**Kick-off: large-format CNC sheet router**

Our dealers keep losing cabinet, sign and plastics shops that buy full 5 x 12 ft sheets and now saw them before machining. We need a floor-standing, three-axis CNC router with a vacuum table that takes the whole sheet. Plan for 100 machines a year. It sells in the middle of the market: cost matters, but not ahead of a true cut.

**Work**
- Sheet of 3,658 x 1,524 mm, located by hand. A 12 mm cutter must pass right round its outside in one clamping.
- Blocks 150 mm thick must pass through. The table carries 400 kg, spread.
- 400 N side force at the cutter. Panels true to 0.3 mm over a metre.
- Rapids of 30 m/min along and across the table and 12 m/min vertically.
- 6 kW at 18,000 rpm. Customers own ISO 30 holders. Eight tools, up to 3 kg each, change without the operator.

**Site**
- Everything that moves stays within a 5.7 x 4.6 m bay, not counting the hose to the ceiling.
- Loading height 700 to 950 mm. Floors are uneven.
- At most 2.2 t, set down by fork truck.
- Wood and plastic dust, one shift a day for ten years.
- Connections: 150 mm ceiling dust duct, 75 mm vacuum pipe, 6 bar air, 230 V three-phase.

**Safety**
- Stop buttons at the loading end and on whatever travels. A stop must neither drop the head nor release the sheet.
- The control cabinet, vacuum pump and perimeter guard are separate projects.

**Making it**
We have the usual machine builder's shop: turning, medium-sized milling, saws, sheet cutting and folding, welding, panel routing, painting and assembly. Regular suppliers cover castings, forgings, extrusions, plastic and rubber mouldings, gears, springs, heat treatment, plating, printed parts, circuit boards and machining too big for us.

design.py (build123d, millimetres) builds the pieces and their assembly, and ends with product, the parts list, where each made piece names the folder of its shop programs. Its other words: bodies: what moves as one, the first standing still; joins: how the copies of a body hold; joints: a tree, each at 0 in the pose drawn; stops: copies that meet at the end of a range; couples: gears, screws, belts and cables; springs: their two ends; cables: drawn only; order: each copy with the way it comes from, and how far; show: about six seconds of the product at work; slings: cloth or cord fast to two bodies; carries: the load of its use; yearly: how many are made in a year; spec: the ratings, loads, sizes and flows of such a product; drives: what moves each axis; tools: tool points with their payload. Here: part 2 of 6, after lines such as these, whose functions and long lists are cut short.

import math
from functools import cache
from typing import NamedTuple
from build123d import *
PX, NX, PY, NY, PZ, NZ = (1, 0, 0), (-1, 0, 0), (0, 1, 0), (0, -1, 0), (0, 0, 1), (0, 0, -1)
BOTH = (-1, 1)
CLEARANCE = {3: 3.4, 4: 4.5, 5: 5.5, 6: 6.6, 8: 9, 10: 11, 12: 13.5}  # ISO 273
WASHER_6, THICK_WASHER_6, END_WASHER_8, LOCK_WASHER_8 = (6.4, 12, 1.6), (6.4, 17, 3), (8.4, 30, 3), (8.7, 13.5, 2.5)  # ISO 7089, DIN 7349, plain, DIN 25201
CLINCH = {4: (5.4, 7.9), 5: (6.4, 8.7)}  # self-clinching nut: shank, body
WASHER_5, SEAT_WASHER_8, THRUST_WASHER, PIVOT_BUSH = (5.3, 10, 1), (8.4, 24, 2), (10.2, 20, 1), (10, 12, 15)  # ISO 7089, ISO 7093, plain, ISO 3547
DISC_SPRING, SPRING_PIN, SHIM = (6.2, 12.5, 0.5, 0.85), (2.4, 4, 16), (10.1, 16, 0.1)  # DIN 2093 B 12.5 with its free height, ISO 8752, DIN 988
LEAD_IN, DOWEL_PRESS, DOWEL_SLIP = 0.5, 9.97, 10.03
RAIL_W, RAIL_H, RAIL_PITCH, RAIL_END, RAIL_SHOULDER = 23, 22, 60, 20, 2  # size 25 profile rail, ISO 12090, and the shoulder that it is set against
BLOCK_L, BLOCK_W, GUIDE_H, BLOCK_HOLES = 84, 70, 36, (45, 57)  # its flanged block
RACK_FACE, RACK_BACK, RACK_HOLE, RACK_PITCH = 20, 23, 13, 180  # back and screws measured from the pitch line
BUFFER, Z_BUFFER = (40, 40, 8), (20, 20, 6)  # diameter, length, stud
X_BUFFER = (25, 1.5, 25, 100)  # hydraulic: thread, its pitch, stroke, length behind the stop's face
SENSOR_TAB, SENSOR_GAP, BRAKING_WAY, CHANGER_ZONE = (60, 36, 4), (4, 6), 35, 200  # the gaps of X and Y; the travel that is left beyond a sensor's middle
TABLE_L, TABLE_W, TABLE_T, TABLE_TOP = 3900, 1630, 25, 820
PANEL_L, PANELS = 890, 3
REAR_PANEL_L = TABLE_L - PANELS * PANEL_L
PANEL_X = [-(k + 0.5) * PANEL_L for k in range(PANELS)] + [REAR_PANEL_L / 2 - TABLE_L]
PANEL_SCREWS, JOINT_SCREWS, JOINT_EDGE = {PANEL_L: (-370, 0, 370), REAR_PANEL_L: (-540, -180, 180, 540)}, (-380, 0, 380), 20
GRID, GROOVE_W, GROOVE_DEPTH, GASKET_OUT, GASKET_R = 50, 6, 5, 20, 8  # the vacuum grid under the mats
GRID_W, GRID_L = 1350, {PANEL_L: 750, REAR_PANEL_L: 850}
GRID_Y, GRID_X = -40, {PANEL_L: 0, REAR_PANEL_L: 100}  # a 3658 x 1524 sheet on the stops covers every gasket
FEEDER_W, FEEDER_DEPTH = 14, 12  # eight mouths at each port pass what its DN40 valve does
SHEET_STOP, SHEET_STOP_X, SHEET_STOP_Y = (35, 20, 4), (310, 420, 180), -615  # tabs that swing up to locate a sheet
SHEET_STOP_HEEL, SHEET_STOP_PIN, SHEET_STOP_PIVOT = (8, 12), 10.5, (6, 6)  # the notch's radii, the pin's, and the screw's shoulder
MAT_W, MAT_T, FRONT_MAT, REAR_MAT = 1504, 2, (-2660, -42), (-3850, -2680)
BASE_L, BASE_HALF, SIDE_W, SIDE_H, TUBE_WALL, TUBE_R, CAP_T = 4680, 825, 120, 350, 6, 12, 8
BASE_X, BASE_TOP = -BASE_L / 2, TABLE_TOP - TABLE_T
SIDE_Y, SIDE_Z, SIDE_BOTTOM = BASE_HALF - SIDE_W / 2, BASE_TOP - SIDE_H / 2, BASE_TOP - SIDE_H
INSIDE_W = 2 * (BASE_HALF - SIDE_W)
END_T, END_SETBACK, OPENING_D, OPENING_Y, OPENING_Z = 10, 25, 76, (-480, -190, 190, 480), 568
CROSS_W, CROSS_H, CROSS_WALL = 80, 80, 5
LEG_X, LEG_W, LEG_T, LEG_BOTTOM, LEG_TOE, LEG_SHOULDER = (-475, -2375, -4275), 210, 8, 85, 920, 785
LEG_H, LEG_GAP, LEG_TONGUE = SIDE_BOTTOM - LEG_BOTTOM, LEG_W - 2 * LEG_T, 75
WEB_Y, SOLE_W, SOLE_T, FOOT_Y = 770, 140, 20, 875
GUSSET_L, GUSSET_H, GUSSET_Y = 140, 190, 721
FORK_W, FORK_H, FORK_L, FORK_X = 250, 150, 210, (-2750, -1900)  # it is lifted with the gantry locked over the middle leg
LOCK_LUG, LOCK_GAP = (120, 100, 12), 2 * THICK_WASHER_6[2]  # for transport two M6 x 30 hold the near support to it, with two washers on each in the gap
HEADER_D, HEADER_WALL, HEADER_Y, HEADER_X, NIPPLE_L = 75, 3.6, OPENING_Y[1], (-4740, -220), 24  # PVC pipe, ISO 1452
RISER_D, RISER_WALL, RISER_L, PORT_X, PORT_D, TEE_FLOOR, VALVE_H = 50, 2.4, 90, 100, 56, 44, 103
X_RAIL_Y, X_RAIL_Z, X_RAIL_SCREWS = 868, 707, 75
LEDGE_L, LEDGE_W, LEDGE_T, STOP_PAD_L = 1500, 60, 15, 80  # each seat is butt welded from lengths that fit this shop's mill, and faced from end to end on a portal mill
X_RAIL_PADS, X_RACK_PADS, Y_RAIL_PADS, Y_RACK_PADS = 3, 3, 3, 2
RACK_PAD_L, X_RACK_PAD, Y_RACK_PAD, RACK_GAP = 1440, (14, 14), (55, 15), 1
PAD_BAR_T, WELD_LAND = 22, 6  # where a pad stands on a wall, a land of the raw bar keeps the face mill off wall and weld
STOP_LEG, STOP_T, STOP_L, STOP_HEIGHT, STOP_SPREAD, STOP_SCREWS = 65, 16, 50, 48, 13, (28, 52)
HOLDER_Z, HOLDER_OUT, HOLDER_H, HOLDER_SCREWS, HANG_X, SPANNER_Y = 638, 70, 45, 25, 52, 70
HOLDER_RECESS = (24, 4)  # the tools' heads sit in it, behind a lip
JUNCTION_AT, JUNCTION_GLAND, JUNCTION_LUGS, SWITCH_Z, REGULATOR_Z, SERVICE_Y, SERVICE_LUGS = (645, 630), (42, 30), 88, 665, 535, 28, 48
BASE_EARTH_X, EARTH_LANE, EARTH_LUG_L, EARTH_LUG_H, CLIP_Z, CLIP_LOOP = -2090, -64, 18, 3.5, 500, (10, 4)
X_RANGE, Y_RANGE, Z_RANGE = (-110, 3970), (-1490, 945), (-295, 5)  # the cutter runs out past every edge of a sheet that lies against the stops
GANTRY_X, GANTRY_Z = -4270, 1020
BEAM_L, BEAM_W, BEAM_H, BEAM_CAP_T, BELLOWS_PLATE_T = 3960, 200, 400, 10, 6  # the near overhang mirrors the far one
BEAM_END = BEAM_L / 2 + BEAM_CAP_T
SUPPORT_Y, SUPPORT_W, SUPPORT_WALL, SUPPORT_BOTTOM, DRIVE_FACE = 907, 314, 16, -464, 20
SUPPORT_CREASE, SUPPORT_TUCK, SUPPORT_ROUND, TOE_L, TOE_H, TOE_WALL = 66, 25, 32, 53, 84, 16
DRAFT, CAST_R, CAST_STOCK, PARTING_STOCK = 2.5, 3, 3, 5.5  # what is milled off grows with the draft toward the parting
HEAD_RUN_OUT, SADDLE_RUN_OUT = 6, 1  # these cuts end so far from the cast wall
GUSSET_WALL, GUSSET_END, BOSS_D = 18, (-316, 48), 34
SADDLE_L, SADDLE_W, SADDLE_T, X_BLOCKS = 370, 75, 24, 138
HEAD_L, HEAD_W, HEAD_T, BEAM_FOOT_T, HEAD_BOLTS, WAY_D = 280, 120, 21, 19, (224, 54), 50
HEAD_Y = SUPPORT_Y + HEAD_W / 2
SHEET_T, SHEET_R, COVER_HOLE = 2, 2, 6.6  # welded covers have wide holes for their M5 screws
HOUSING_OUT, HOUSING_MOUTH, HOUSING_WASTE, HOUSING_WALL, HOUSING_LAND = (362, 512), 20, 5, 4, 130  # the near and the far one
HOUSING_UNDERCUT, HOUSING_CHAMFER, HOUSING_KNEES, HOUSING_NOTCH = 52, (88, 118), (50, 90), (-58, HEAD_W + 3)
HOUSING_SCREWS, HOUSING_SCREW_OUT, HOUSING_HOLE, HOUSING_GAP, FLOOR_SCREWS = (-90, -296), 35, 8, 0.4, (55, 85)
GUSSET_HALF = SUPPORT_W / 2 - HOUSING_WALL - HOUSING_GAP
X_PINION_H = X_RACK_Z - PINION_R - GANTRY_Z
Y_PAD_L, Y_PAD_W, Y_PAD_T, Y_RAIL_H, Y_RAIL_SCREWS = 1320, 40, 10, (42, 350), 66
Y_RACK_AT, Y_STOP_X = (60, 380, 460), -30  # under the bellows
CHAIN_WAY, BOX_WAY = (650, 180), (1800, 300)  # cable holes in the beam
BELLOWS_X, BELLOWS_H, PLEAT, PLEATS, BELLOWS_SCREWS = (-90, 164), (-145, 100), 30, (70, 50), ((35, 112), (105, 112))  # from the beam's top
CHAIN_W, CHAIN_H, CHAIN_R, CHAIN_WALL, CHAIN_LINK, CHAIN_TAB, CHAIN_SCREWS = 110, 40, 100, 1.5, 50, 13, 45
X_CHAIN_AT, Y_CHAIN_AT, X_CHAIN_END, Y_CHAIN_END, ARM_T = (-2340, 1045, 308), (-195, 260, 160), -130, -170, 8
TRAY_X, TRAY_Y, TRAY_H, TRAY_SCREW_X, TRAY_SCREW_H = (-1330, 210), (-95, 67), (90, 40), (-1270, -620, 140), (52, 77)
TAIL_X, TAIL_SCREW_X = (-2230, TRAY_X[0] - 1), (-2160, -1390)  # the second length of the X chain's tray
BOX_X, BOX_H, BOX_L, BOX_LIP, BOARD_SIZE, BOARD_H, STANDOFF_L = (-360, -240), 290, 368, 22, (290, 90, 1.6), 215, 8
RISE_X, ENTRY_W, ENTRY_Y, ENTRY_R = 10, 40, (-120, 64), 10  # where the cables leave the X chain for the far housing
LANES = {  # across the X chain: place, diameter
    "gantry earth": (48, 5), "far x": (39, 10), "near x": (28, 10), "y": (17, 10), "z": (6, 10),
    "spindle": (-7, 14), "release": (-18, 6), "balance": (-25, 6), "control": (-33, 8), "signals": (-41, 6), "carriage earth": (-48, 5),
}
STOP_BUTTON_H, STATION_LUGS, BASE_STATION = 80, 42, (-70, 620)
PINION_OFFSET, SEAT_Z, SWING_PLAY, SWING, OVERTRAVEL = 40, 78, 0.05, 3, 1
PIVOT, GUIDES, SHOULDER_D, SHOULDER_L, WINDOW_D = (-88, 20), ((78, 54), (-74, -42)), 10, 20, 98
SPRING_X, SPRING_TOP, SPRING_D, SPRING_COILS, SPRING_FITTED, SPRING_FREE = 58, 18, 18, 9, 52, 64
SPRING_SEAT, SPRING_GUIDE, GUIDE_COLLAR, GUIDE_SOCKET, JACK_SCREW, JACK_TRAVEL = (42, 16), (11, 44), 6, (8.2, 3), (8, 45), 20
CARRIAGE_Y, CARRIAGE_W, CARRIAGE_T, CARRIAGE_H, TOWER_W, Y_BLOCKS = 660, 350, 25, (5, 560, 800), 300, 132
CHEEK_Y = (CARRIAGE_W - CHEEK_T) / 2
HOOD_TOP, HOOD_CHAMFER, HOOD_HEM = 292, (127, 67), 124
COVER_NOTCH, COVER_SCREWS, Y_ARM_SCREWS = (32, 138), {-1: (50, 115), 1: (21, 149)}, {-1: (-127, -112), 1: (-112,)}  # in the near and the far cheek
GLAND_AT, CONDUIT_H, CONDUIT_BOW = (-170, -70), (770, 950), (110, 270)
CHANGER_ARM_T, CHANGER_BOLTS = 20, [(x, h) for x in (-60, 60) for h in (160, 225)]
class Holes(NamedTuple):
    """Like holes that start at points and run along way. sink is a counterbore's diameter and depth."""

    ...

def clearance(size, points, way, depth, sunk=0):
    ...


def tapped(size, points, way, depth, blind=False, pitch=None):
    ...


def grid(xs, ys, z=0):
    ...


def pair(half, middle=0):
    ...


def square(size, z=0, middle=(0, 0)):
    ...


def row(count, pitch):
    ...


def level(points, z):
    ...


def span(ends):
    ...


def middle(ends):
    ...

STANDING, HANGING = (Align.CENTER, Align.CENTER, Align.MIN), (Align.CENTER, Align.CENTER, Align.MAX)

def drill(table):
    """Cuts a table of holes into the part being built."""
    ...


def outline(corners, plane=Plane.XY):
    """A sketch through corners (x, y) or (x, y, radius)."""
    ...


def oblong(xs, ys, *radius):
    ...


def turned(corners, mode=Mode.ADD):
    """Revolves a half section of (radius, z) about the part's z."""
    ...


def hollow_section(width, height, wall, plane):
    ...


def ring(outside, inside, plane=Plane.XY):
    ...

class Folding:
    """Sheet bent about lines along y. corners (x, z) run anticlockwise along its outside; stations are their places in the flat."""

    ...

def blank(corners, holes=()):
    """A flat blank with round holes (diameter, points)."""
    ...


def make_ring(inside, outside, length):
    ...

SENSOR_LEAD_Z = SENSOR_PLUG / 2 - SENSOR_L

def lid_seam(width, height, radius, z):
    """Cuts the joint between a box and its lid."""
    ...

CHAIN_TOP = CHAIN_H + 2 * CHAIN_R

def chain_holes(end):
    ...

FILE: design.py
def chain_side(bend, end, height):
    with BuildSketch(Plane.XZ) as sketch:
        with Locations((bend, CHAIN_TOP / 2)):
            Circle(CHAIN_R + height / 2)
            Circle(CHAIN_R - height / 2, mode=Mode.SUBTRACT)
            Rectangle(CHAIN_TOP, 2 * CHAIN_TOP, align=(Align.MIN, Align.CENTER), mode=Mode.SUBTRACT)
        for reach, z in ((0, CHAIN_H / 2), (end, CHAIN_TOP - CHAIN_H / 2)):
            with Locations((bend, z)):
                Rectangle(reach - bend, height, align=(Align.MIN, Align.CENTER))
    return sketch.sketch


def make_cable_chain(bend, end):
    """It runs from its fixed end at x = 0 back to the bend, and returns above to its moving end."""
    with BuildPart() as chain:
        extrude(chain_side(bend, end, CHAIN_H), amount=CHAIN_W / 2, both=True)
        extrude(chain_side(bend, end, CHAIN_H - 2 * CHAIN_WALL), amount=CHAIN_W / 2 - CHAIN_WALL, both=True, mode=Mode.SUBTRACT)
        gaps = [Pos(x, 0, CHAIN_H) for x in range(-CHAIN_LINK, int(bend), -CHAIN_LINK)] + [Pos(x, 0, 2 * CHAIN_R) for x in range(end - CHAIN_LINK, int(bend), -CHAIN_LINK)]
        gaps += [Pos(bend, 0, CHAIN_TOP / 2) * Rot(0, -angle, 0) * Pos(0, 0, CHAIN_R - CHAIN_H / 2) for angle in range(15, 180, 30)]
        with Locations(*gaps):
            Box(8, 2 * CHAIN_W, 1.6 * CHAIN_H, mode=Mode.SUBTRACT)  # the gaps between the links
        with Locations((CHAIN_TAB, 0, CHAIN_WALL / 2), (end + CHAIN_TAB, 0, CHAIN_TOP - CHAIN_WALL / 2)):
            Box(2 * CHAIN_TAB, CHAIN_W, CHAIN_WALL)
        drill(chain_holes(end))
    return chain.part


CONNECTOR_X = (70, 200)
CONNECTOR_HOLES = {"screws": tapped(5, square((90, 80)), PZ, 10)}


def make_connector_box():
    with BuildPart() as box:
        extrude(outline(oblong(pair(span(CONNECTOR_X) / 2), (-88, 60), 6)), amount=46)
        with Locations(*grid([0], (-50, 20), 46)):
            Box(110, 44, 30, align=STANDING)
            Box(100, 34, 30, align=STANDING, mode=Mode.SUBTRACT)  # sockets for the cabinet's power and signal leads
        drill(CONNECTOR_HOLES)
    return box.part


def lug_holes(spread):
    return {"screws": clearance(5, grid([0], pair(spread), 3), NZ, 3)}


def make_wall_box(width, height, depth, spread):
    with BuildPart() as box:
        extrude(outline(oblong(pair(width / 2), pair(height / 2), 5)), amount=depth)
        chamfer(box.edges().group_by(Axis.Z)[-1], 2)
        lid_seam(width, height, 5, depth - 14)
        extrude(outline(oblong(pair(10), pair(spread + 7), 4)), amount=3)
        drill(lug_holes(spread))
    return box.part


def make_junction_box():
    with BuildPart() as box:
        add(make_wall_box(90, 160, 55, JUNCTION_LUGS))
        Cylinder(JUNCTION_GLAND[0] / 2, JUNCTION_GLAND[1], align=HANGING)  # the gland through the end plate
    return box.part


def make_air_regulator():
    with BuildPart() as regulator:
        extrude(outline(oblong(pair(10), pair(SERVICE_LUGS + 7), 4)), amount=3)
        Box(44, 30, 48, align=STANDING)
        with Locations(Plane((0, 0, 29), z_dir=PY)):
            Cylinder(14, 32, align=STANDING)  # knob
            Cylinder(17, 40, align=HANGING)  # filter bowl
        drill(lug_holes(SERVICE_LUGS))
    return regulator.part


def make_stop_button():
    with BuildPart() as button:
        turned([(0, 0), (13, 0), (13, 14), (20, 14), (20, 26, 8), (0, 26)])
    return button.part


def make_conduit_gland():
    with BuildPart() as gland:
        turned([(13, -ARM_T), (16, -ARM_T), (16, 0), (21, 0), (21, 34), (13, 34)])
        with BuildSketch():
            RegularPolygon(22, 6, major_radius=False)
            Circle(13, mode=Mode.SUBTRACT)
        extrude(amount=10)
    return gland.part


def make_earth_lug():
    with BuildPart() as lug:
        extrude(outline(oblong((-5, 10), pair(5), 4)), amount=1)
        Hole(2.65)
        with Locations(Plane((EARTH_LUG_L, 0, EARTH_LUG_H), z_dir=NX)):
            Cylinder(3.2, 10, align=STANDING)
    return lug.part


def make_cable_clip():
    loop = Plane((CLIP_LOOP[0], 0, CLIP_LOOP[1]), z_dir=PY)
    with BuildPart() as clip:
        extrude(outline(oblong((-5, CLIP_LOOP[0] - 2), pair(5))), amount=2)
        Hole(CLEARANCE[4] / 2)
        extrude(ring(7.6, 5, loop), amount=5, both=True)
    return clip.part


def make_grommet(hole, wall):
    with BuildPart() as grommet:
        turned([(hole / 2 - 2, -2), (hole / 2 + 3, -2), (hole / 2 + 3, 0), (hole / 2, 0), (hole / 2, wall), (hole / 2 + 3, wall), (hole / 2 + 3, wall + 2), (hole / 2 - 2, wall + 2)])
    return grommet.part


def make_entry_grommet():
    with BuildPart() as grommet:
        for z, lip, thickness in ((-2, 2, 2), (0, 0, HOUSING_WALL), (HOUSING_WALL, 2, 2)):
            extrude(outline(oblong(pair(ENTRY_W / 2 + lip), pair(span(ENTRY_Y) / 2 + lip, middle(ENTRY_Y)), ENTRY_R + lip), Plane.XY.offset(z)), amount=thickness)
        for lane, diameter in LANES.values():
            with Locations((0, lane)):
                Hole(diameter / 2)
    return grommet.part


def make_tee():
    """A half shell, cemented over its hole once the header lies in place."""
    with BuildPart() as tee:
        Cylinder(HEADER_D / 2 + 6, 120, rotation=(0, 90, 0))
        split(bisect_by=Plane.XY)
        Cylinder(RISER_D / 2 + 5, TEE_FLOOR + 31, align=STANDING)
        Cylinder(HEADER_D / 2 + 0.05, 120, rotation=(0, 90, 0), mode=Mode.SUBTRACT)
        turned([(0, 0), (20, 0), (20, TEE_FLOOR), (RISER_D / 2 + 0.05, TEE_FLOOR), (RISER_D / 2 + 0.05, 80), (0, 80)], Mode.SUBTRACT)
    return tee.part


def make_zone_valve():
    with BuildPart() as valve:
        turned([(0, 0), (RISER_D / 2, 0), (RISER_D / 2, 33), (35, 33), (35, VALVE_H), (30, VALVE_H), (30, VALVE_H + 31), (0, VALVE_H + 31)])
        with BuildSketch(Plane.XY.offset(33), Plane.XY.offset(VALVE_H - 10)):
            RegularPolygon(43, 12)
        extrude(amount=14)  # union nuts: the body comes out sideways and the cemented ends stay
        with Locations(Plane((0, 0, 70), z_dir=PY)):
            Cylinder(22, 110, align=STANDING)  # the coil
        turned([(0, 0), (20, 0), (20, VALVE_H), (RISER_D / 2 + 0.05, VALVE_H), (RISER_D / 2 + 0.05, 140), (0, 140)], Mode.SUBTRACT)
    return valve.part


def gasket_section(length, z):
    with BuildSketch(Plane((GRID_X[length], GRID_Y, z))) as sketch:
        for side, mode in ((1, Mode.ADD), (-1, Mode.SUBTRACT)):
            RectangleRounded(GRID_L[length] + 2 * GASKET_OUT + side * GROOVE_W, GRID_W + 2 * GASKET_OUT + side * GROOVE_W, GASKET_R + side * GROOVE_W / 2, mode=mode)
    return sketch.sketch


def make_gasket(length):
    with BuildPart() as gasket:
        extrude(gasket_section(length, 0), amount=GROOVE_DEPTH)
    return gasket.part


def make_mat(ends):
    with BuildPart() as mat:
        Box(span(ends), MAT_W, MAT_T, align=STANDING)
    return mat.part


# ---- Base ----
PANEL_LENGTHS = [PANEL_L] * PANELS + [REAR_PANEL_L]
SIDE_BEAM_HOLES = {
    "table": tapped(6, [(x + dx - BASE_X, 0, SIDE_H / 2) for x, length in zip(PANEL_X, PANEL_LENGTHS) for dx in PANEL_SCREWS[length]], NZ, TUBE_WALL),
    "earth": tapped(5, [(BASE_EARTH_X - BASE_X, 0, -SIDE_H / 2)], PZ, TUBE_WALL),
    "stop station": tapped(5, [(BASE_STATION[0] - BASE_X, SIDE_W / 2, h - SIDE_Z) for h in pair(STATION_LUGS, BASE_STATION[1])], NY, TUBE_WALL),
}


def make_side_beam():
    with BuildPart() as beam:
        extrude(hollow_section(SIDE_W, SIDE_H, TUBE_WALL, Plane.YZ), amount=BASE_L / 2 - CAP_T, both=True)
        drill(SIDE_BEAM_HOLES)
    return beam.part


REAR_CAP_HOLES = {"vent": Holes("cut", 10, [(0, 25 - SIDE_H / 2, CAP_T)], NZ, CAP_T), "clip": tapped(4, [(0, CLIP_Z + CLIP_LOOP[0] - SIDE_Z, CAP_T)], NZ, CAP_T)}
HOLDER_CAP_HOLES = {"holder": tapped(8, grid(pair(HOLDER_SCREWS), [HOLDER_Z - SIDE_Z], CAP_T), NZ, CAP_T)}
SERVICE_CAP_HOLES = {"units": tapped(5, [(SERVICE_Y, h - SIDE_Z, CAP_T) for z in (SWITCH_Z, REGULATOR_Z) for h in pair(SERVICE_LUGS, z)], NZ, CAP_T)}


def side_cap(holes):
    with BuildPart() as cap:
        with BuildSketch():
            RectangleRounded(SIDE_W, SIDE_H, TUBE_R)
        extrude(amount=CAP_T)
        drill(holes)
    return cap.part


def make_rear_cap():
    return side_cap(REAR_CAP_HOLES)


def make_holder_cap():
    return side_cap(HOLDER_CAP_HOLES)


def make_service_cap():
    return side_cap(SERVICE_CAP_HOLES)


END_PLATE_HOLES = {
    "openings": Holes("cut", OPENING_D, grid(OPENING_Y, [OPENING_Z - SIDE_Z], END_T), NZ, END_T),
    "gland": Holes("cut", JUNCTION_GLAND[0] + 2, level([(JUNCTION_AT[0], JUNCTION_AT[1] - SIDE_Z)], END_T), NZ, END_T),
    "junction box": tapped(5, grid([JUNCTION_AT[0]], pair(JUNCTION_LUGS, JUNCTION_AT[1] - SIDE_Z), END_T), NZ, END_T),
}


def make_end_plate():
    with BuildPart() as plate:
        Box(INSIDE_W, SIDE_H, END_T, align=STANDING)
        drill(END_PLATE_HOLES)
    return plate.part


CROSS_MEMBER_HOLES = {"table": tapped(6, grid(pair(JOINT_EDGE), JOINT_SCREWS, CROSS_H / 2), NZ, CROSS_WALL), "vent": Holes("drilled", 6, [(0, 0, -CROSS_H / 2)], PZ, CROSS_WALL)}


def make_cross_member():
    with BuildPart() as member:
        extrude(hollow_section(CROSS_W, CROSS_H, CROSS_WALL, Plane.XZ), amount=INSIDE_W / 2, both=True)
        drill(CROSS_MEMBER_HOLES)
    return member.part


def make_leg_plate():
    half = [(LEG_TOE, 0, 3), (LEG_SHOULDER, LEG_H), (INSIDE_W / 2, LEG_H), (INSIDE_W / 2, LEG_H + LEG_TONGUE)]  # the tongue spaces the side beams
    with BuildPart() as plate:
        extrude(outline(half + [(-x, *rest) for x, *rest in half[::-1]]), amount=LEG_T)
    return plate.part


def make_leg_web():
    with BuildPart() as web:
        Box(LEG_GAP, LEG_H, LEG_T, align=STANDING)
    return web.part


LEG_SOLE_HOLES = {"foot": tapped(20, [(0, WEB_Y + SOLE_W / 2 - FOOT_Y, SOLE_T)], NZ, SOLE_T)}


def make_leg_sole():
    with BuildPart() as sole:
        Box(LEG_GAP, SOLE_W, SOLE_T, align=STANDING)
        drill(LEG_SOLE_HOLES)
    return sole.part


def make_gusset():
    with BuildPart() as gusset:
        extrude(outline([(0, 0), (0, -GUSSET_H), (LEG_T, -GUSSET_H), (GUSSET_L, -LEG_T), (GUSSET_L, 0)]), amount=LEG_T)
    return gusset.part


def make_fork_pocket():
    with BuildPart() as pocket:
        extrude(hollow_section(FORK_W, FORK_H, TUBE_WALL, Plane.XZ), amount=FORK_L / 2, both=True)
    return pocket.part


PIPE_HANGER_HOLES = {"pipe": Holes("cut", OPENING_D, [(0, 0, LEG_T)], NZ, LEG_T)}
CABLE_HANGER_HOLES = {"cables": Holes("cut", WAY_D, [(0, 0, TUBE_WALL)], NZ, TUBE_WALL)}


def hanger(half, height, thickness, holes):
    top = BASE_TOP - CROSS_H - height
    with BuildPart() as lug:
        extrude(outline([(-half, -half, half - 15), (half, -half, half - 15), (half, top), (-half, top)]), amount=thickness)
        drill(holes)
    return lug.part


def make_pipe_hanger():
    return hanger(55, OPENING_Z, LEG_T, PIPE_HANGER_HOLES)


def make_cable_hanger():
    return hanger(40, JUNCTION_AT[1], TUBE_WALL, CABLE_HANGER_HOLES)


TRAY_BRACKET_HOLES = {"tray": tapped(5, [(0, h, END_T / 2) for h in TRAY_SCREW_H], NX, 12, blind=True)}
TRAY_ARM = [(span(TRAY_Y) - 12, -18, 5), (span(TRAY_Y) - 12, -SHEET_T, 3)]  # under the tray's floor


def make_tray_bracket():
    top, inner = SIDE_BOTTOM - X_CHAIN_AT[2], SIDE_Y - 25 - X_CHAIN_AT[1] - TRAY_Y[0]
    with BuildPart() as bracket:
        extrude(outline([(0, -SHEET_T), (0, top, 5), (inner, top), (inner, top - 25, 5), (-30, -40, 5), *TRAY_ARM]), amount=END_T)
        drill(TRAY_BRACKET_HOLES)
    return bracket.part


def make_tray_rest():
    with BuildPart() as rest:
        extrude(outline([(0, -SHEET_T), (0, -110), (10, -110), *TRAY_ARM]), amount=LEG_T)
    return rest.part


X_RAIL_SEAT = BASE_HALF + LEDGE_W / 2 - X_RAIL_Y
X_SHOULDER, Y_SHOULDER = (X_RAIL_SEAT + RAIL_W / 2, LEDGE_W / 2), (-RAIL_W / 2, -Y_PAD_W / 2)  # from the rail to the pad's edge
X_RAIL_LAND, Y_RACK_LAND = ((width / 2 - WELD_LAND, width / 2) for width in (LEDGE_W, Y_RACK_PAD[0]))
X_RAIL_PAD_HOLES = {"rail": tapped(6, grid(row(LEDGE_L // RAIL_PITCH, RAIL_PITCH), [X_RAIL_SEAT], LEDGE_T), NZ, LEDGE_T)}
Y_RAIL_PAD_HOLES = {"rail": tapped(6, grid(row(Y_PAD_L // RAIL_PITCH, RAIL_PITCH), [0], Y_PAD_T), NZ, Y_PAD_T)}
RACK_SCREW_X = row(RACK_PAD_L // RACK_PITCH, RACK_PITCH)
X_RACK_PAD_HOLES = {"rack": tapped(6, grid(RACK_SCREW_X, [0], X_RACK_PAD[1]), NZ, X_RACK_PAD[1])}
Y_RACK_PAD_HOLES = {"rack": tapped(6, grid(RACK_SCREW_X, [BEAM_H + Y_RACK_PAD[0] / 2 - Y_RACK_AT[2] + RACK_HOLE], Y_RACK_PAD[1]), NZ, Y_RACK_PAD[1])}
X_STOP_X = GANTRY_X + X_RANGE[1] + SADDLE_L / 2 + BUFFER[1] - BASE_X
STOP_PAD_X = (X_RAIL_PADS * LEDGE_L + STOP_PAD_L) / 2
STOP_PAD_HOLES = {"stop": tapped(6, grid([X_STOP_X + x - STOP_PAD_X for x in STOP_SCREWS], pair(STOP_SPREAD), LEDGE_T), NZ, LEDGE_T)}


def flat_bar(length, width, thickness, holes):
    with BuildPart() as bar:
        Box(length, width, thickness, align=STANDING)
        drill(holes)
    return bar.part


def rail_pad(length, width, thickness, shoulder, holes):
    with BuildPart() as pad:
        Box(length, width, thickness, align=STANDING)
        extrude(outline(oblong(pair(length / 2), shoulder)), amount=thickness + RAIL_SHOULDER)
        drill(holes)
    return pad.part


def make_x_rail_pad():
    with BuildPart() as pad:
        add(rail_pad(LEDGE_L, LEDGE_W, LEDGE_T, X_SHOULDER, X_RAIL_PAD_HOLES))
        extrude(outline(oblong(pair(LEDGE_L / 2), X_RAIL_LAND)), amount=PAD_BAR_T)
    return pad.part


def make_x_rack_pad():
    """It lies behind the rack's screws, and leaves a gap under the ledge for the face mill."""
    return flat_bar(RACK_PAD_L, *X_RACK_PAD, X_RACK_PAD_HOLES)


def make_y_rail_pad():
    return rail_pad(Y_PAD_L, Y_PAD_W, Y_PAD_T, Y_SHOULDER, Y_RAIL_PAD_HOLES)


def make_y_rack_pad():
    with BuildPart() as pad:
        Box(RACK_PAD_L, *Y_RACK_PAD, align=STANDING)
        extrude(outline(oblong(pair(RACK_PAD_L / 2), Y_RACK_LAND)), amount=PAD_BAR_T)
        drill(Y_RACK_PAD_HOLES)
    return pad.part


def make_stop_pad():
    """Once the rail seats are faced, it is welded on flush with them."""
    return flat_bar(STOP_PAD_L, LEDGE_W, LEDGE_T, STOP_PAD_HOLES)


LOCK_LUG_HOLES = {"lock": clearance(6, grid(pair(span(FLOOR_SCREWS) / 2), [BASE_HALF + LOCK_LUG[1] / 2 - SUPPORT_Y - SUPPORT_WALL / 2], LOCK_LUG[2]), NZ, LOCK_LUG[2])}


def make_lock_lug():
    """Once the rack seats are faced, it is welded on under the near support's way."""
    return flat_bar(*LOCK_LUG, LOCK_LUG_HOLES)


STOP_ANGLE_HOLES = {
    "screws": clearance(6, grid(STOP_SCREWS, pair(STOP_SPREAD), STOP_T), NZ, STOP_T),
    "buffer": Holes("drilled", X_BUFFER[0] + 0.5, [(0, 0, STOP_HEIGHT)], PX, STOP_T),  # a nut on either side holds the buffer
}
Y_STOP_ANGLE_HOLES = {**STOP_ANGLE_HOLES, "buffer": tapped(BUFFER[2], [(0, 0, STOP_HEIGHT)], PX, STOP_T)}


def stop_angle(holes):
    with BuildPart() as angle:
        extrude(outline([(0, 0), (STOP_LEG, 0), (STOP_LEG, STOP_T), (STOP_T, STOP_T), (STOP_T, STOP_LEG), (0, STOP_LEG)], Plane.XZ), amount=STOP_L / 2, both=True)
        drill(holes)
    return angle.part


def make_stop_angle():
    return stop_angle(STOP_ANGLE_HOLES)


def make_y_stop_angle():
    return stop_angle(Y_STOP_ANGLE_HOLES)


SENSOR_TAB_HOLES = {"sensor": Holes("cut", 12.5, [(0, 0, 0)], PZ, SENSOR_TAB[2])}


def make_sensor_tab():
    """Once the rail seats are faced, it is welded to the base by its end, to the gantry beam by its side."""
    length, width, thickness = SENSOR_TAB
    root = BASE_HALF - X_RAIL_Y
    with BuildPart() as tab:
        extrude(outline([(-width / 2, root), (width / 2, root), (width / 2, root + length, 4), (-width / 2, root + length, 4)]), amount=thickness)
        drill(SENSOR_TAB_HOLES)
    return tab.part


STOP_PIN_DEPTH = SPRING_PIN[2] - WASHER_5[2] - SHEET_STOP[2]


def side_stop(x):
    return Plane((x, -TABLE_W / 2, TABLE_T / 2), x_dir=PX, z_dir=NY)


def panel_holes(length, joints, stops):
    """joints: the ends that lie on a cross member; stops: where sheet stops turn on its edges."""
    points = grid(PANEL_SCREWS[length], pair(SIDE_Y), TABLE_T) + grid([end * (length / 2 - JOINT_EDGE) for end in joints], JOINT_SCREWS, TABLE_T)
    table = {
        "screws": Holes("drilled", 9, points, NZ, TABLE_T, sink=(THICK_WASHER_6[1] + 3, 14)),  # wide for M6, as the welded base strays
        "port": Holes("cut", PORT_D, [(PORT_X, HEADER_Y, TABLE_T)], NZ, TABLE_T),
    }
    for name, stop in zip(("side stop", "end stop"), stops):
        table[name] = tapped(5, [tuple(stop.origin)], tuple(-stop.z_dir), 12, blind=True)
        table[f"{name} pin"] = Holes("drilled", SPRING_PIN[1], [tuple(stop.origin - stop.x_dir * SHEET_STOP_PIN)], tuple(-stop.z_dir), STOP_PIN_DEPTH + 2, blind=True)
    return table


FRONT_STOP, MIDDLE_STOP, REAR_STOP = map(side_stop, SHEET_STOP_X)
END_STOP = Plane((PANEL_L / 2, SHEET_STOP_Y, TABLE_T / 2), x_dir=PY, z_dir=PX)
FRONT_PANEL_HOLES, TABLE_PANEL_HOLES, REAR_PANEL_HOLES = panel_holes(PANEL_L, [-1], [FRONT_STOP, END_STOP]), panel_holes(PANEL_L, BOTH, [MIDDLE_STOP]), panel_holes(REAR_PANEL_L, BOTH, [REAR_STOP])


def feeders(length):
    """The ends of the four deep grooves that cross at a zone's port and meet all the others."""
    along = [grid(pair(GRID_L[length] / 2, GRID_X[length]), [y], TABLE_T) for y in pair(GRID / 2, HEADER_Y)]
    return along + [grid([x], pair(GRID_W / 2, GRID_Y), TABLE_T) for x in pair(GRID / 2, PORT_X)]


def vacuum_panel(length, holes):
    top = Plane((GRID_X[length], GRID_Y, TABLE_T))
    field = outline(oblong(pair((GRID_L[length] + GROOVE_W) / 2), pair((GRID_W + GROOVE_W) / 2), GROOVE_W / 2), top)
    lands = [Wire.make_rect(GRID - GROOVE_W, GRID - GROOVE_W, Plane(top.origin + p)) for p in grid(row(GRID_L[length] // GRID, GRID), row(GRID_W // GRID, GRID))]
    with BuildPart() as panel:
        Box(length, TABLE_W, TABLE_T, align=STANDING)
        drill(holes)
        extrude(gasket_section(length, TABLE_T), amount=-GROOVE_DEPTH, mode=Mode.SUBTRACT)
        with BuildSketch(Plane.XY.offset(TABLE_T)):
            for ends in feeders(length):
                SlotCenterPoint(tuple(map(middle, zip(*ends)))[:2], ends[1][:2], FEEDER_W)
        extrude(amount=-FEEDER_DEPTH, mode=Mode.SUBTRACT)
        extrude(Face(field.wire(), lands), amount=GROOVE_DEPTH, dir=NZ, mode=Mode.SUBTRACT, clean=False)
    return panel.part


def make_front_table_panel():
    return vacuum_panel(PANEL_L, FRONT_PANEL_HOLES)


def make_table_panel():
    return vacuum_panel(PANEL_L, TABLE_PANEL_HOLES)


def make_rear_table_panel():
    return vacuum_panel(REAR_PANEL_L, REAR_PANEL_HOLES)


def make_sheet_stop():
    """A pin in the notch of its heel stops it lying and upright."""
    (reach, width, thickness), (notch, heel), pin = SHEET_STOP, SHEET_STOP_HEEL, SPRING_PIN[1] / 2
    with BuildPart() as tab:
        with BuildSketch():
            Circle(heel)
            add(outline([(0, -width / 2), (reach, -width / 2, 6), (reach, width / 2, 6), (0, width / 2)]))
            add(outline(oblong((-heel, pin), (-pin, heel + 1))), mode=Mode.SUBTRACT)
            Circle(notch)
            Circle(SHEET_STOP_PIVOT[0] / 2 + 0.1, mode=Mode.SUBTRACT)
        extrude(amount=thickness)
    return tab.part


VACUUM_HEADER_HOLES = {"branches": Holes("drilled", 40, [(x + PORT_X - HEADER_X[0], 0, HEADER_D / 2) for x in PANEL_X], NZ, 14)}


def make_vacuum_header():
    with BuildPart() as pipe:
        extrude(ring(HEADER_D, HEADER_D - 2 * HEADER_WALL, Plane.YZ), amount=span(HEADER_X))
        drill(VACUUM_HEADER_HOLES)
    return pipe.part


def make_header_cap():
    with BuildPart() as cap:
        turned([(2, 0), (HEADER_D / 2 + 0.05, 0), (HEADER_D / 2 + 0.05, -35), (HEADER_D / 2 + 6, -35), (HEADER_D / 2 + 6, 6, 5), (6, 6), (6, NIPPLE_L), (2, NIPPLE_L)])
    return cap.part


def make_port_sleeve():
    inside, outside = (RISER_D - 1.2) / 2, (PORT_D + 0.4) / 2
    with BuildPart() as sleeve:  # it is stretched on the riser, and the port squeezes its wall by a fifth
        turned([(inside, -2), (outside + 3, -2), (outside + 3, 0), (outside, 0), (outside, 8), (outside - 1.5, 10), (inside, 10)])
    return sleeve.part


def make_vacuum_riser():
    return make_ring(RISER_D - 2 * RISER_WALL, RISER_D, RISER_L)


WRENCH_HOLDER_HOLES = {"screws": clearance(8, [(HOLDER_OUT, y, HOLDER_H / 2) for y in pair(HOLDER_SCREWS)], NX, HOLDER_OUT, sunk=9)}


def make_wrench_holder():
    with BuildPart() as holder:
        extrude(outline(oblong((0, HOLDER_OUT), (-40, 120), 3)), amount=HOLDER_H)
        for y, width in ((0, 18), (SPANNER_Y, 26)):
            extrude(outline(oblong((HANG_X - 14, 2 * HOLDER_OUT), pair(width / 2, y), 8.5)), amount=HOLDER_H, mode=Mode.SUBTRACT)
        with Locations((HANG_X, 0, HOLDER_H)):
            Box(HOLDER_RECESS[0], 300, HOLDER_RECESS[1], align=HANGING, mode=Mode.SUBTRACT)
        drill(WRENCH_HOLDER_HOLES)
    return holder.part


def make_torque_wrench():
    with BuildPart() as wrench:
        turned([(0, -400), (8, -400), (8, -280), (13, -275), (13, -240), (8, -235), (8, 0), (0, 0)])
        extrude(outline([(-17, 0), (17, 0), (17, 58, 15), (-17, 58, 15)], Plane.YZ), amount=11, both=True)
    return wrench.part


def make_wrench_grip():
    with BuildPart() as grip:
        turned([(0, -425), (20, -425, 6), (20, -315, 10), (8, -315), (8, -400), (0, -400)])
    return grip.part


def make_collet_spanner():
    with BuildPart() as spanner:
        head = [(12, 0), (32, 0, 6), (32, 62, 8), (20, 62), (20, 24, 15), (-20, 24, 15), (-20, 45), (-32, 45, 8), (-32, 0, 6), (-12, 0)]
        extrude(outline([(-12, -260, 10), (12, -260, 10), *head], Plane.YZ), amount=3, both=True)
    return spanner.part


# ---- Gantry ----
GUIDE_Y = SPRING_TOP - SPRING_FITTED - GUIDE_COLLAR
SPRING_SEAT_Y = GUIDE_Y - JACK_TRAVEL - SPRING_SEAT[1] / 2
SEAT_SCREWS = grid(pair(13, SPRING_X), [SPRING_SEAT_Y])
DRIVE_SEAT_HOLES = {
    "window": Holes("cut", WINDOW_D, [(0, 0, DRIVE_FACE)], NZ, DRIVE_FACE),
    "shoulder screws": tapped(8, level([PIVOT, *GUIDES], DRIVE_FACE), NZ, DRIVE_FACE)._replace(sink=(SEAT_WASHER_8[1] + 1, SEAT_WASHER_8[2])),  # spot-faced in one plane
    "spring seat": tapped(6, level(SEAT_SCREWS, DRIVE_FACE), NZ, DRIVE_FACE),
}
SUPPORT_TOP, SADDLE_H = -BEAM_FOOT_T, X_RAIL_Z + GUIDE_H - GANTRY_Z
HEAD_UNDERSIDE, SUPPORT_EARTH = SUPPORT_TOP - HEAD_T, (30, -202, DRIVE_FACE)
DOWEL_AT = grid(pair(HEAD_BOLTS[0] / 2), [0])
GUSSET_FACES = [Plane((side * GUSSET_HALF, 0, SUPPORT_WALL), x_dir=PY, z_dir=(side, 0, math.tan(math.radians(DRAFT)))) for side in BOTH]


def by_pinion(points):
    return [(x - PINION_OFFSET, y + X_PINION_H, z) for x, y, z in points]


def on_head(points):
    return [(x, SUPPORT_TOP, HEAD_W / 2 + z) for x, z, _ in points]


SUPPORT_SEAT_HOLES = {
    **{name: holes._replace(points=by_pinion(holes.points)) for name, holes in DRIVE_SEAT_HOLES.items()},
    "earth": tapped(5, [SUPPORT_EARTH], NZ, 10, blind=True),
}
SUPPORT_FIXTURE_HOLES = {"fixture": clearance(6, level([*grid(pair(95), [-110]), (-70, -312), (110, -385)], SUPPORT_WALL), NZ, SUPPORT_WALL)}  # they hold the casting for milling, and vent the housing
SUPPORT_HEAD_HOLES = {
    "bolts": clearance(12, on_head(square(HEAD_BOLTS)), NY, HEAD_T),
    "dowels": Holes("reamed", DOWEL_PRESS, on_head(DOWEL_AT), NY, HEAD_T),
    "cables": Holes("drilled", WAY_D, on_head([(0, 0, 0)]), NY, HEAD_T),
}
SUPPORT_GUSSET_HOLES = {
    name: tapped(6, [tuple(face.from_local_coords((h, side * (HOUSING_SCREW_OUT - SUPPORT_WALL)))) for h in HOUSING_SCREWS], tuple(-face.z_dir), GUSSET_WALL)
    for name, face, side in zip(("rear", "front"), GUSSET_FACES, BOTH)
}
SUPPORT_EDGE_HOLES = {
    "blocks": clearance(8, [(x, SADDLE_H + SADDLE_T, z) for block in pair(X_BLOCKS) for x, z, _ in square(BLOCK_HOLES, 0, (block, X_RAIL_Y - SUPPORT_Y))], NY, SADDLE_T),
    "chain arm": tapped(6, grid(FLOOR_SCREWS, [SUPPORT_BOTTOM], SUPPORT_WALL / 2), PY, 14, blind=True),
}
SADDLE_SECTION = oblong(pair(SADDLE_L / 2), (SADDLE_H, SADDLE_H + SADDLE_T), 1)
BOLT_SEAT = oblong(pair(HEAD_BOLTS[0] / 2 + 20), (HEAD_UNDERSIDE - 30, HEAD_UNDERSIDE), 10)
SUPPORT_BOSSES = [*SUPPORT_SEAT_HOLES["shoulder screws"].points, SUPPORT_EARTH]
SPRING_PAD = oblong(pair(SPRING_SEAT[0] / 2 + 2, SPRING_X - PINION_OFFSET), pair(SPRING_SEAT[1] / 2 + 2, SPRING_SEAT_Y + X_PINION_H), CAST_R)


def mirrored(half):
    return half + [(-x, *rest) for x, *rest in half[::-1]]


def support_flank(bottom, top, inset=0):
    """Half the outline that support and housing share, tucked in below its crease."""
    half, crease = SUPPORT_W / 2 - inset, SUPPORT_BOTTOM + SUPPORT_CREASE
    return [(half - SUPPORT_TUCK * (crease - bottom) / SUPPORT_CREASE, bottom), (half, crease, 1.5 * SUPPORT_ROUND - inset), (half, top)]


def drafted(corners, z):
    """A part of the casting from the parting plane, which is the wall's outer face, to z."""
    parting = Plane.XY.offset(SUPPORT_WALL)
    with BuildPart() as boss:
        extrude(outline(corners, parting), amount=z - SUPPORT_WALL)
        draft(boss.faces().sort_by(Axis.Z)[1:-1], parting, math.copysign(DRAFT, z - SUPPORT_WALL))
    return boss.part


def drive_seats(z):
    with BuildSketch(Plane.XY.offset(z)) as sketch:
        add(outline(SPRING_PAD))
        with Locations(*[p[:2] for p in SUPPORT_BOSSES]):
            Circle(BOSS_D / 2)
    return sketch.sketch


def roots(casting, z):
    """The edges round all that stands on the wall's face at z."""
    face = casting.faces().filter_by(Plane.XY).filter_by_position(Axis.Z, z - 0.1, z + 0.1)[0]
    return [edge for wire in face.inner_wires() for edge in wire.edges()]

@cache
def support_casting():
    """As it leaves the sand; z runs outward from the inner face, y up from the beam's underside."""
    top, low, lip = SUPPORT_TOP + HEAD_T, SUPPORT_BOTTOM - PARTING_STOCK, SUPPORT_BOTTOM + TOE_H
    (sole, crease, crown), (hollow, lining, brim) = support_flank(low, top), support_flank(low + TOE_WALL, lip, TOE_WALL)
    outer, (end, height) = GUSSET_HALF, GUSSET_END
    inner, under = outer - GUSSET_WALL, HEAD_UNDERSIDE - PARTING_STOCK - 1.5
    saddle = drafted(oblong(pair(SADDLE_L / 2 + PARTING_STOCK + 1), pair(SADDLE_T / 2 + PARTING_STOCK + 1, SADDLE_H + SADDLE_T / 2), 6), -SADDLE_W)
    with BuildPart() as casting:
        extrude(outline(oblong(pair(SADDLE_L), (low - 50, top + 50))), amount=SUPPORT_WALL)
        add(drafted(mirrored([(SADDLE_L / 2, low - TOE_WALL), (SADDLE_L / 2, lip), (*brim, 6), lining, (*hollow, SUPPORT_ROUND - TOE_WALL)]), -TOE_L))  # the toe, a trough under the pinion
        add(saddle)
        fillet(roots(casting, 0), CAST_R)
        add(drafted(mirrored([(*sole, SUPPORT_ROUND), crease, (*crown, 8 + HOUSING_WALL)]), -SADDLE_W), mode=Mode.INTERSECT)
        add(saddle)  # its ends reach out over the rail blocks
        add(drafted(mirrored([(inner, under, 5), (inner, end, 6), (outer, end, 6), (outer, top - HOUSING_WALL, 8)]), HEAD_W))  # the head and two gussets, over which the housing slides
        extrude(outline([(end - 10, height), (end + 35, height, 60), (under - 20, HEAD_W), (end - 10, HEAD_W)], Plane.YZ), amount=SUPPORT_W, both=True, mode=Mode.SUBTRACT)
        extrude(drive_seats(SUPPORT_WALL), amount=DRIVE_FACE + CAST_STOCK - SUPPORT_WALL, taper=DRAFT)
        fillet(roots(casting, SUPPORT_WALL), CAST_R)
        with Locations(*level(SUPPORT_SEAT_HOLES["window"].points, 0)):
            Cone(WINDOW_D / 2 - CAST_STOCK, WINDOW_D / 2 - PARTING_STOCK, SUPPORT_WALL, align=STANDING, mode=Mode.SUBTRACT)
        ridge = [(SUPPORT_TOP + CAST_STOCK, -SADDLE_W), (SUPPORT_TOP + PARTING_STOCK, SUPPORT_WALL), (SUPPORT_TOP + CAST_STOCK, HEAD_W)]
        extrude(outline([*ridge, (top + 1, HEAD_W), (top + 1, -SADDLE_W)], Plane.YZ), amount=SUPPORT_W, both=True, mode=Mode.SUBTRACT)
    return casting.part


def make_gantry_support():
    with BuildPart() as support:
        add(support_casting())
        extrude(outline(oblong(pair(SADDLE_L), (SUPPORT_BOTTOM, SUPPORT_TOP))), amount=2 * HEAD_W, both=True, mode=Mode.INTERSECT)  # head and sole are faced
        with BuildSketch(Plane.XY.offset(-SADDLE_RUN_OUT)):
            add(outline(oblong(pair(SADDLE_L), pair(SADDLE_T + 10, SADDLE_H + SADDLE_T / 2))))
            add(outline(SADDLE_SECTION), mode=Mode.SUBTRACT)
        extrude(amount=-SADDLE_W, mode=Mode.SUBTRACT)  # the saddle is milled all round
        extrude(outline(BOLT_SEAT, Plane.XY.offset(SUPPORT_WALL + HEAD_RUN_OUT)), amount=HEAD_W, mode=Mode.SUBTRACT)
        extrude(drive_seats(DRIVE_FACE), amount=CAST_STOCK, mode=Mode.SUBTRACT)  # faced in one plane
        for table in (SUPPORT_FIXTURE_HOLES, SUPPORT_SEAT_HOLES, SUPPORT_HEAD_HOLES, SUPPORT_GUSSET_HOLES, SUPPORT_EDGE_HOLES):
            drill(table)
    return support.part


BEAM_FOOT_HOLES = {
    "bolts": tapped(12, square(HEAD_BOLTS, BEAM_FOOT_T), NZ, BEAM_FOOT_T),
    "dowels": Holes("reamed", DOWEL_SLIP, level(DOWEL_AT, BEAM_FOOT_T), NZ, BEAM_FOOT_T),
    "cables": Holes("drilled", WAY_D, [(0, 0, BEAM_FOOT_T)], NZ, BEAM_FOOT_T),
}


def make_beam_foot():
    return flat_bar(HEAD_L, HEAD_W, BEAM_FOOT_T, BEAM_FOOT_HOLES)


Y_STOP_Y = [CARRIAGE_Y + end + side * (CARRIAGE_W / 2 + BUFFER[1]) for end, side in zip(Y_RANGE, BOTH)]
Y_ARM_ENDS = (Y_CHAIN_END - 15, CARRIAGE_W / 2 + 4)  # the chain arm passes over the Y sensors
Y_SENSOR_X, Y_SENSOR_H = -(BEAM_W + SENSOR_TAB[1]) / 2, BEAM_H - SENSOR_GAP[1]
Y_SENSOR_Y = [CARRIAGE_Y + end + arm + left for end, arm, left in zip(Y_RANGE, Y_ARM_ENDS, (BRAKING_WAY, -CHANGER_ZONE))]
SENSOR_WAY = (Y_SENSOR_Y[0] + 60, Y_SENSOR_H + SENSOR_LEAD_Z)
GANTRY_BEAM_HOLES = {
    "supports": Holes("drilled", WAY_D, grid([0], pair(HEAD_Y)), PZ, TUBE_WALL),
    "rear ways": Holes("drilled", WAY_D, [(-BEAM_W / 2, *CHAIN_WAY), (-BEAM_W / 2, *BOX_WAY)], PX, TUBE_WALL),
    "sensor way": Holes("drilled", 20, [(-BEAM_W / 2, *SENSOR_WAY)], PX, TUBE_WALL),
    "tray": tapped(5, [(-BEAM_W / 2, Y_CHAIN_AT[1] + y, Y_CHAIN_AT[2] + h) for y in TRAY_SCREW_X for h in TRAY_SCREW_H], PX, TUBE_WALL),
    "stops": tapped(6, grid(pair(STOP_SPREAD, Y_STOP_X), [y + side * along for y, side in zip(Y_STOP_Y, BOTH) for along in STOP_SCREWS], BEAM_H), NZ, TUBE_WALL),
}


def make_gantry_beam():
    with BuildPart() as beam:
        extrude(hollow_section(BEAM_W, BEAM_H, TUBE_WALL, Plane((0, 0, BEAM_H / 2), x_dir=PX, z_dir=NY)), amount=BEAM_L / 2, both=True)
        drill(GANTRY_BEAM_HOLES)
    return beam.part


END_BOLTS = grid(pair(60), [-50])
BEAM_CAP_HOLES = {
    "changer": tapped(10, level(CHANGER_BOLTS, BEAM_CAP_T), NZ, BEAM_CAP_T),
    "bellows plate": tapped(8, [(x, BEAM_H + h, BEAM_CAP_T) for x, h, _ in END_BOLTS], NZ, BEAM_CAP_T),
    "stop station": tapped(5, grid([0], pair(STATION_LUGS, STOP_BUTTON_H), BEAM_CAP_T), NZ, BEAM_CAP_T),
    "cable": Holes("cut", 20, [(0, STOP_BUTTON_H, BEAM_CAP_T)], NZ, BEAM_CAP_T),
}


def make_beam_cap():
    with BuildPart() as cap:
        extrude(outline(oblong(pair(BEAM_W / 2), (0, BEAM_H), TUBE_R)), amount=BEAM_CAP_T)
        drill(BEAM_CAP_HOLES)
    return cap.part


BELLOWS_PLATE_HOLES = {"bolts": clearance(8, level(END_BOLTS, BELLOWS_PLATE_T), NZ, BELLOWS_PLATE_T), "bellows": tapped(4, level(BELLOWS_SCREWS, BELLOWS_PLATE_T), NZ, BELLOWS_PLATE_T)}
BELLOWS_PLATE = oblong((-BEAM_W / 2, BELLOWS_X[1] + 2), (BELLOWS_H[0], HOOD_HEM), 6)


def make_bellows_plate():
    with BuildPart() as plate:
        extrude(outline(BELLOWS_PLATE), amount=BELLOWS_PLATE_T)
        drill(BELLOWS_PLATE_HOLES)
    return plate.part


def make_box_arm():
    """The far bellows' end plate, drawn out backward as one wall of the gantry box."""
    with BuildPart() as arm:
        extrude(outline([*BELLOWS_PLATE, (BOX_X[1], BOX_H, 4), (BOX_X[0], BOX_H, 4), (BOX_X[0], 0, 4)]), amount=BELLOWS_PLATE_T)
        drill(BELLOWS_PLATE_HOLES)
    return arm.part


HOUSING_HOLES = {name: Holes("drilled", HOUSING_HOLE, [tuple(Vector(p) - Vector(holes.way) * (HOUSING_WALL + HOUSING_GAP)) for p in holes.points], holes.way, HOUSING_WALL + 1) for name, holes in SUPPORT_GUSSET_HOLES.items()}
ENTRY_OUT = X_CHAIN_AT[1] - SUPPORT_Y
ENTRY_SLOT = oblong(pair(ENTRY_W / 2, -RISE_X), (0, ENTRY_OUT + ENTRY_Y[1]), ENTRY_R)


@cache
def housing_body(reach):
    """The outside, in the support's frame: its flanks taper outward to a nose that is crowned about the support's upright middle line."""
    setback, drop = HOUSING_CHAMFER
    chin = [(reach - HOUSING_UNDERCUT, SUPPORT_BOTTOM, HOUSING_KNEES[0]), (reach, SUPPORT_BOTTOM + SUPPORT_CREASE, HOUSING_KNEES[0])]
    brow = [(reach, SUPPORT_TOP - drop, HOUSING_KNEES[1]), (reach - setback, SUPPORT_TOP, HOUSING_KNEES[1])]
    lid = HOUSING_MOUTH - HOUSING_WASTE
    flanks = outline(mirrored(support_flank(SUPPORT_BOTTOM - 50, 50, (lid - SUPPORT_WALL) * math.tan(math.radians(DRAFT)))), Plane.XY.offset(lid))
    with BuildPart() as body:
        revolve(outline([(0, SUPPORT_BOTTOM), *chin, *brow, (0, SUPPORT_TOP)]), Axis.Y)
        extrude(flanks, amount=reach, taper=DRAFT, mode=Mode.INTERSECT)
        mouth = body.faces().sort_by(Axis.Z)[0]
        sides = [face for face in body.faces() if abs(face.normal_at().X) > 0.8]
        rims = [edge for edge in body.edges() if sum(edge in face.edges() for face in sides) == 1 and edge not in mouth.edges()]
        fillet(rims, SUPPORT_ROUND)
        split(bisect_by=Plane.XY.offset(round(math.sqrt(reach**2 - HOUSING_LAND**2 / 4))), keep=Keep.BOTTOM)  # a land to stand on while it is trimmed
    return body.part


def housing_shell(reach, slotted):
    with BuildPart() as shell:
        add(housing_body(reach))
        offset(amount=-HOUSING_WALL, openings=shell.faces().sort_by(Axis.Z)[0])
        split(bisect_by=Plane.XY.offset(HOUSING_MOUTH))
        extrude(outline(oblong((HOUSING_NOTCH[0], 0), (0, HOUSING_NOTCH[1])), Plane.YZ), amount=SUPPORT_W, both=True, mode=Mode.SUBTRACT)  # round the support's head
        if slotted:
            extrude(outline(ENTRY_SLOT, Plane.XZ.offset(-SUPPORT_BOTTOM)), amount=-20, mode=Mode.SUBTRACT)  # open, so the housing slides off and the cables stay
        drill(HOUSING_HOLES)
    return shell.part


def make_near_housing():
    return housing_shell(HOUSING_OUT[0], slotted=False)


def make_far_housing():
    return housing_shell(HOUSING_OUT[1], slotted=True)


CHAIN_TRAY = Folding((TRAY_Y[0], TRAY_H[0]), (TRAY_Y[0], -SHEET_T), (TRAY_Y[1], -SHEET_T), (TRAY_Y[1], TRAY_H[1]))
CHAIN_TRAY_HOLES = {"chain": Holes("drilled", CLINCH[4][0], grid(pair(CHAIN_SCREWS), [-CHAIN_TAB]), NZ, SHEET_T), "earth": Holes("drilled", CLINCH[5][0], [(EARTH_LANE, 0, 0)], NZ, SHEET_T)}


def tray_blank(ends, screws_at, floor=()):
    """A tray's y runs from the chain's fixed end toward its bend."""
    wall = grid([TRAY_H[0] - h for h in TRAY_SCREW_H], [-x for x in screws_at])
    return blank(oblong((0, CHAIN_TRAY.length), (-ends[1], -ends[0]), 4), [(CLEARANCE[5], [*wall, *floor])])


def chain_tray_blank():
    return tray_blank(TRAY_X, TRAY_SCREW_X, [(CHAIN_TRAY.along(1, y - TRAY_Y[0]), -x - middle(CONNECTOR_X)) for x, y, _ in CONNECTOR_HOLES["screws"].points])


def make_tray_tail():
    with BuildPart() as tray:
        CHAIN_TRAY.fold(tray_blank(TAIL_X, TAIL_SCREW_X))
    return tray.part


def make_chain_tray():
    with BuildPart() as tray:
        CHAIN_TRAY.fold(chain_tray_blank())
        drill(CHAIN_TRAY_HOLES)
    return tray.part


X_ARM_ROOT = SUPPORT_Y + SUPPORT_WALL / 2 - X_CHAIN_AT[1]
X_CHAIN_ARM_HOLES = {"screws": clearance(6, grid([-x - X_CHAIN_END for x in FLOOR_SCREWS], [X_ARM_ROOT]), PZ, ARM_T), "chain": tapped(4, grid([CHAIN_TAB], pair(CHAIN_SCREWS)), PZ, ARM_T)}


def make_x_chain_arm():
    with BuildPart() as arm:
        extrude(outline(oblong((0, 90), (X_ARM_ROOT - 14, CHAIN_W / 2 + 3), 5)), amount=ARM_T)
        drill(X_CHAIN_ARM_HOLES)
    return arm.part


Y_CHAIN_ARM_HOLES = {
    "screws": clearance(5, [(x - Y_CHAIN_AT[0], side * CHEEK_Y - Y_CHAIN_END, 0) for side in BOTH for x in Y_ARM_SCREWS[side]], PZ, ARM_T),
    "chain": tapped(4, grid(pair(CHAIN_SCREWS), [CHAIN_TAB]), PZ, ARM_T),
    "gland": tapped(32, [(GLAND_AT[0] - Y_CHAIN_AT[0], GLAND_AT[1] - Y_CHAIN_END, ARM_T)], NZ, ARM_T, pitch=1.5),
}


def make_y_chain_arm():
    """Its tongue runs on to the far cheek and closes the Y drive from below."""
    back, front, (start, end) = HOOD_BACK - Y_CHAIN_AT[0], -BEAM_W / 2 - 3 - Y_CHAIN_AT[0], (y - Y_CHAIN_END for y in Y_ARM_ENDS)
    with BuildPart() as arm:
        extrude(outline([(-58, start, 5), (front, start, 5), (front, end, 5), (back, end, 5), (back, 128, 10), (-5, 128, 5), (-58, 26, 5)]), amount=ARM_T)
        drill(Y_CHAIN_ARM_HOLES)
    return arm.part


BOX_Y = BEAM_END - BOX_L / 2
BOX_SHELL = Folding((BOX_X[0], BOX_LIP), (BOX_X[0], 0), (BOX_X[1], 0), (BOX_X[1], BOX_H), (BOX_X[0], BOX_H), (BOX_X[0], BOX_H - BOX_LIP))
LID_SCREWS = square((300, BOX_H - 26))
BOARD_SCREWS = square((BOARD_SIZE[0] - 12, BOARD_SIZE[1] - 12)) + grid(pair(42), [-24])
BOX_SHELL_HOLES = {"lid": Holes("drilled", CLINCH[4][0], [(BOX_X[0], y, BOX_H / 2 + h) for y, h, _ in LID_SCREWS], PX, SHEET_T), "standoffs": Holes("drilled", 4.2, [(BOX_X[1], -x, BOARD_H + y) for x, y, _ in BOARD_SCREWS], NX, SHEET_T)}


def box_shell_blank():
    return blank(oblong((0, BOX_SHELL.length), pair(BOX_L / 2)), [(WAY_D, [(BOX_SHELL.along(1, span(BOX_X) / 2), BOX_WAY[0] - BOX_Y)])])


def make_box_shell():
    with BuildPart() as shell:
        BOX_SHELL.fold(box_shell_blank())
        drill(BOX_SHELL_HOLES)
    return shell.part


def make_box_end():
    with BuildPart() as end:
        extrude(outline(oblong(pair(span(BOX_X) / 2), (0, BOX_H), SHEET_R + SHEET_T)), amount=SHEET_T)
    return end.part


BOX_LID_HOLES = {"screws": clearance(4, level(LID_SCREWS, SHEET_T), NZ, SHEET_T)}


def make_box_lid():
    with BuildPart() as lid:
        extrude(outline(oblong(pair(BOX_L / 2), pair(BOX_H / 2 - 2), 5)), amount=SHEET_T)
        drill(BOX_LID_HOLES)
    return lid.part


GANTRY_BOARD_HOLES = {"screws": Holes("drilled", 3.2, level(BOARD_SCREWS, BOARD_SIZE[2]), NZ, BOARD_SIZE[2])}
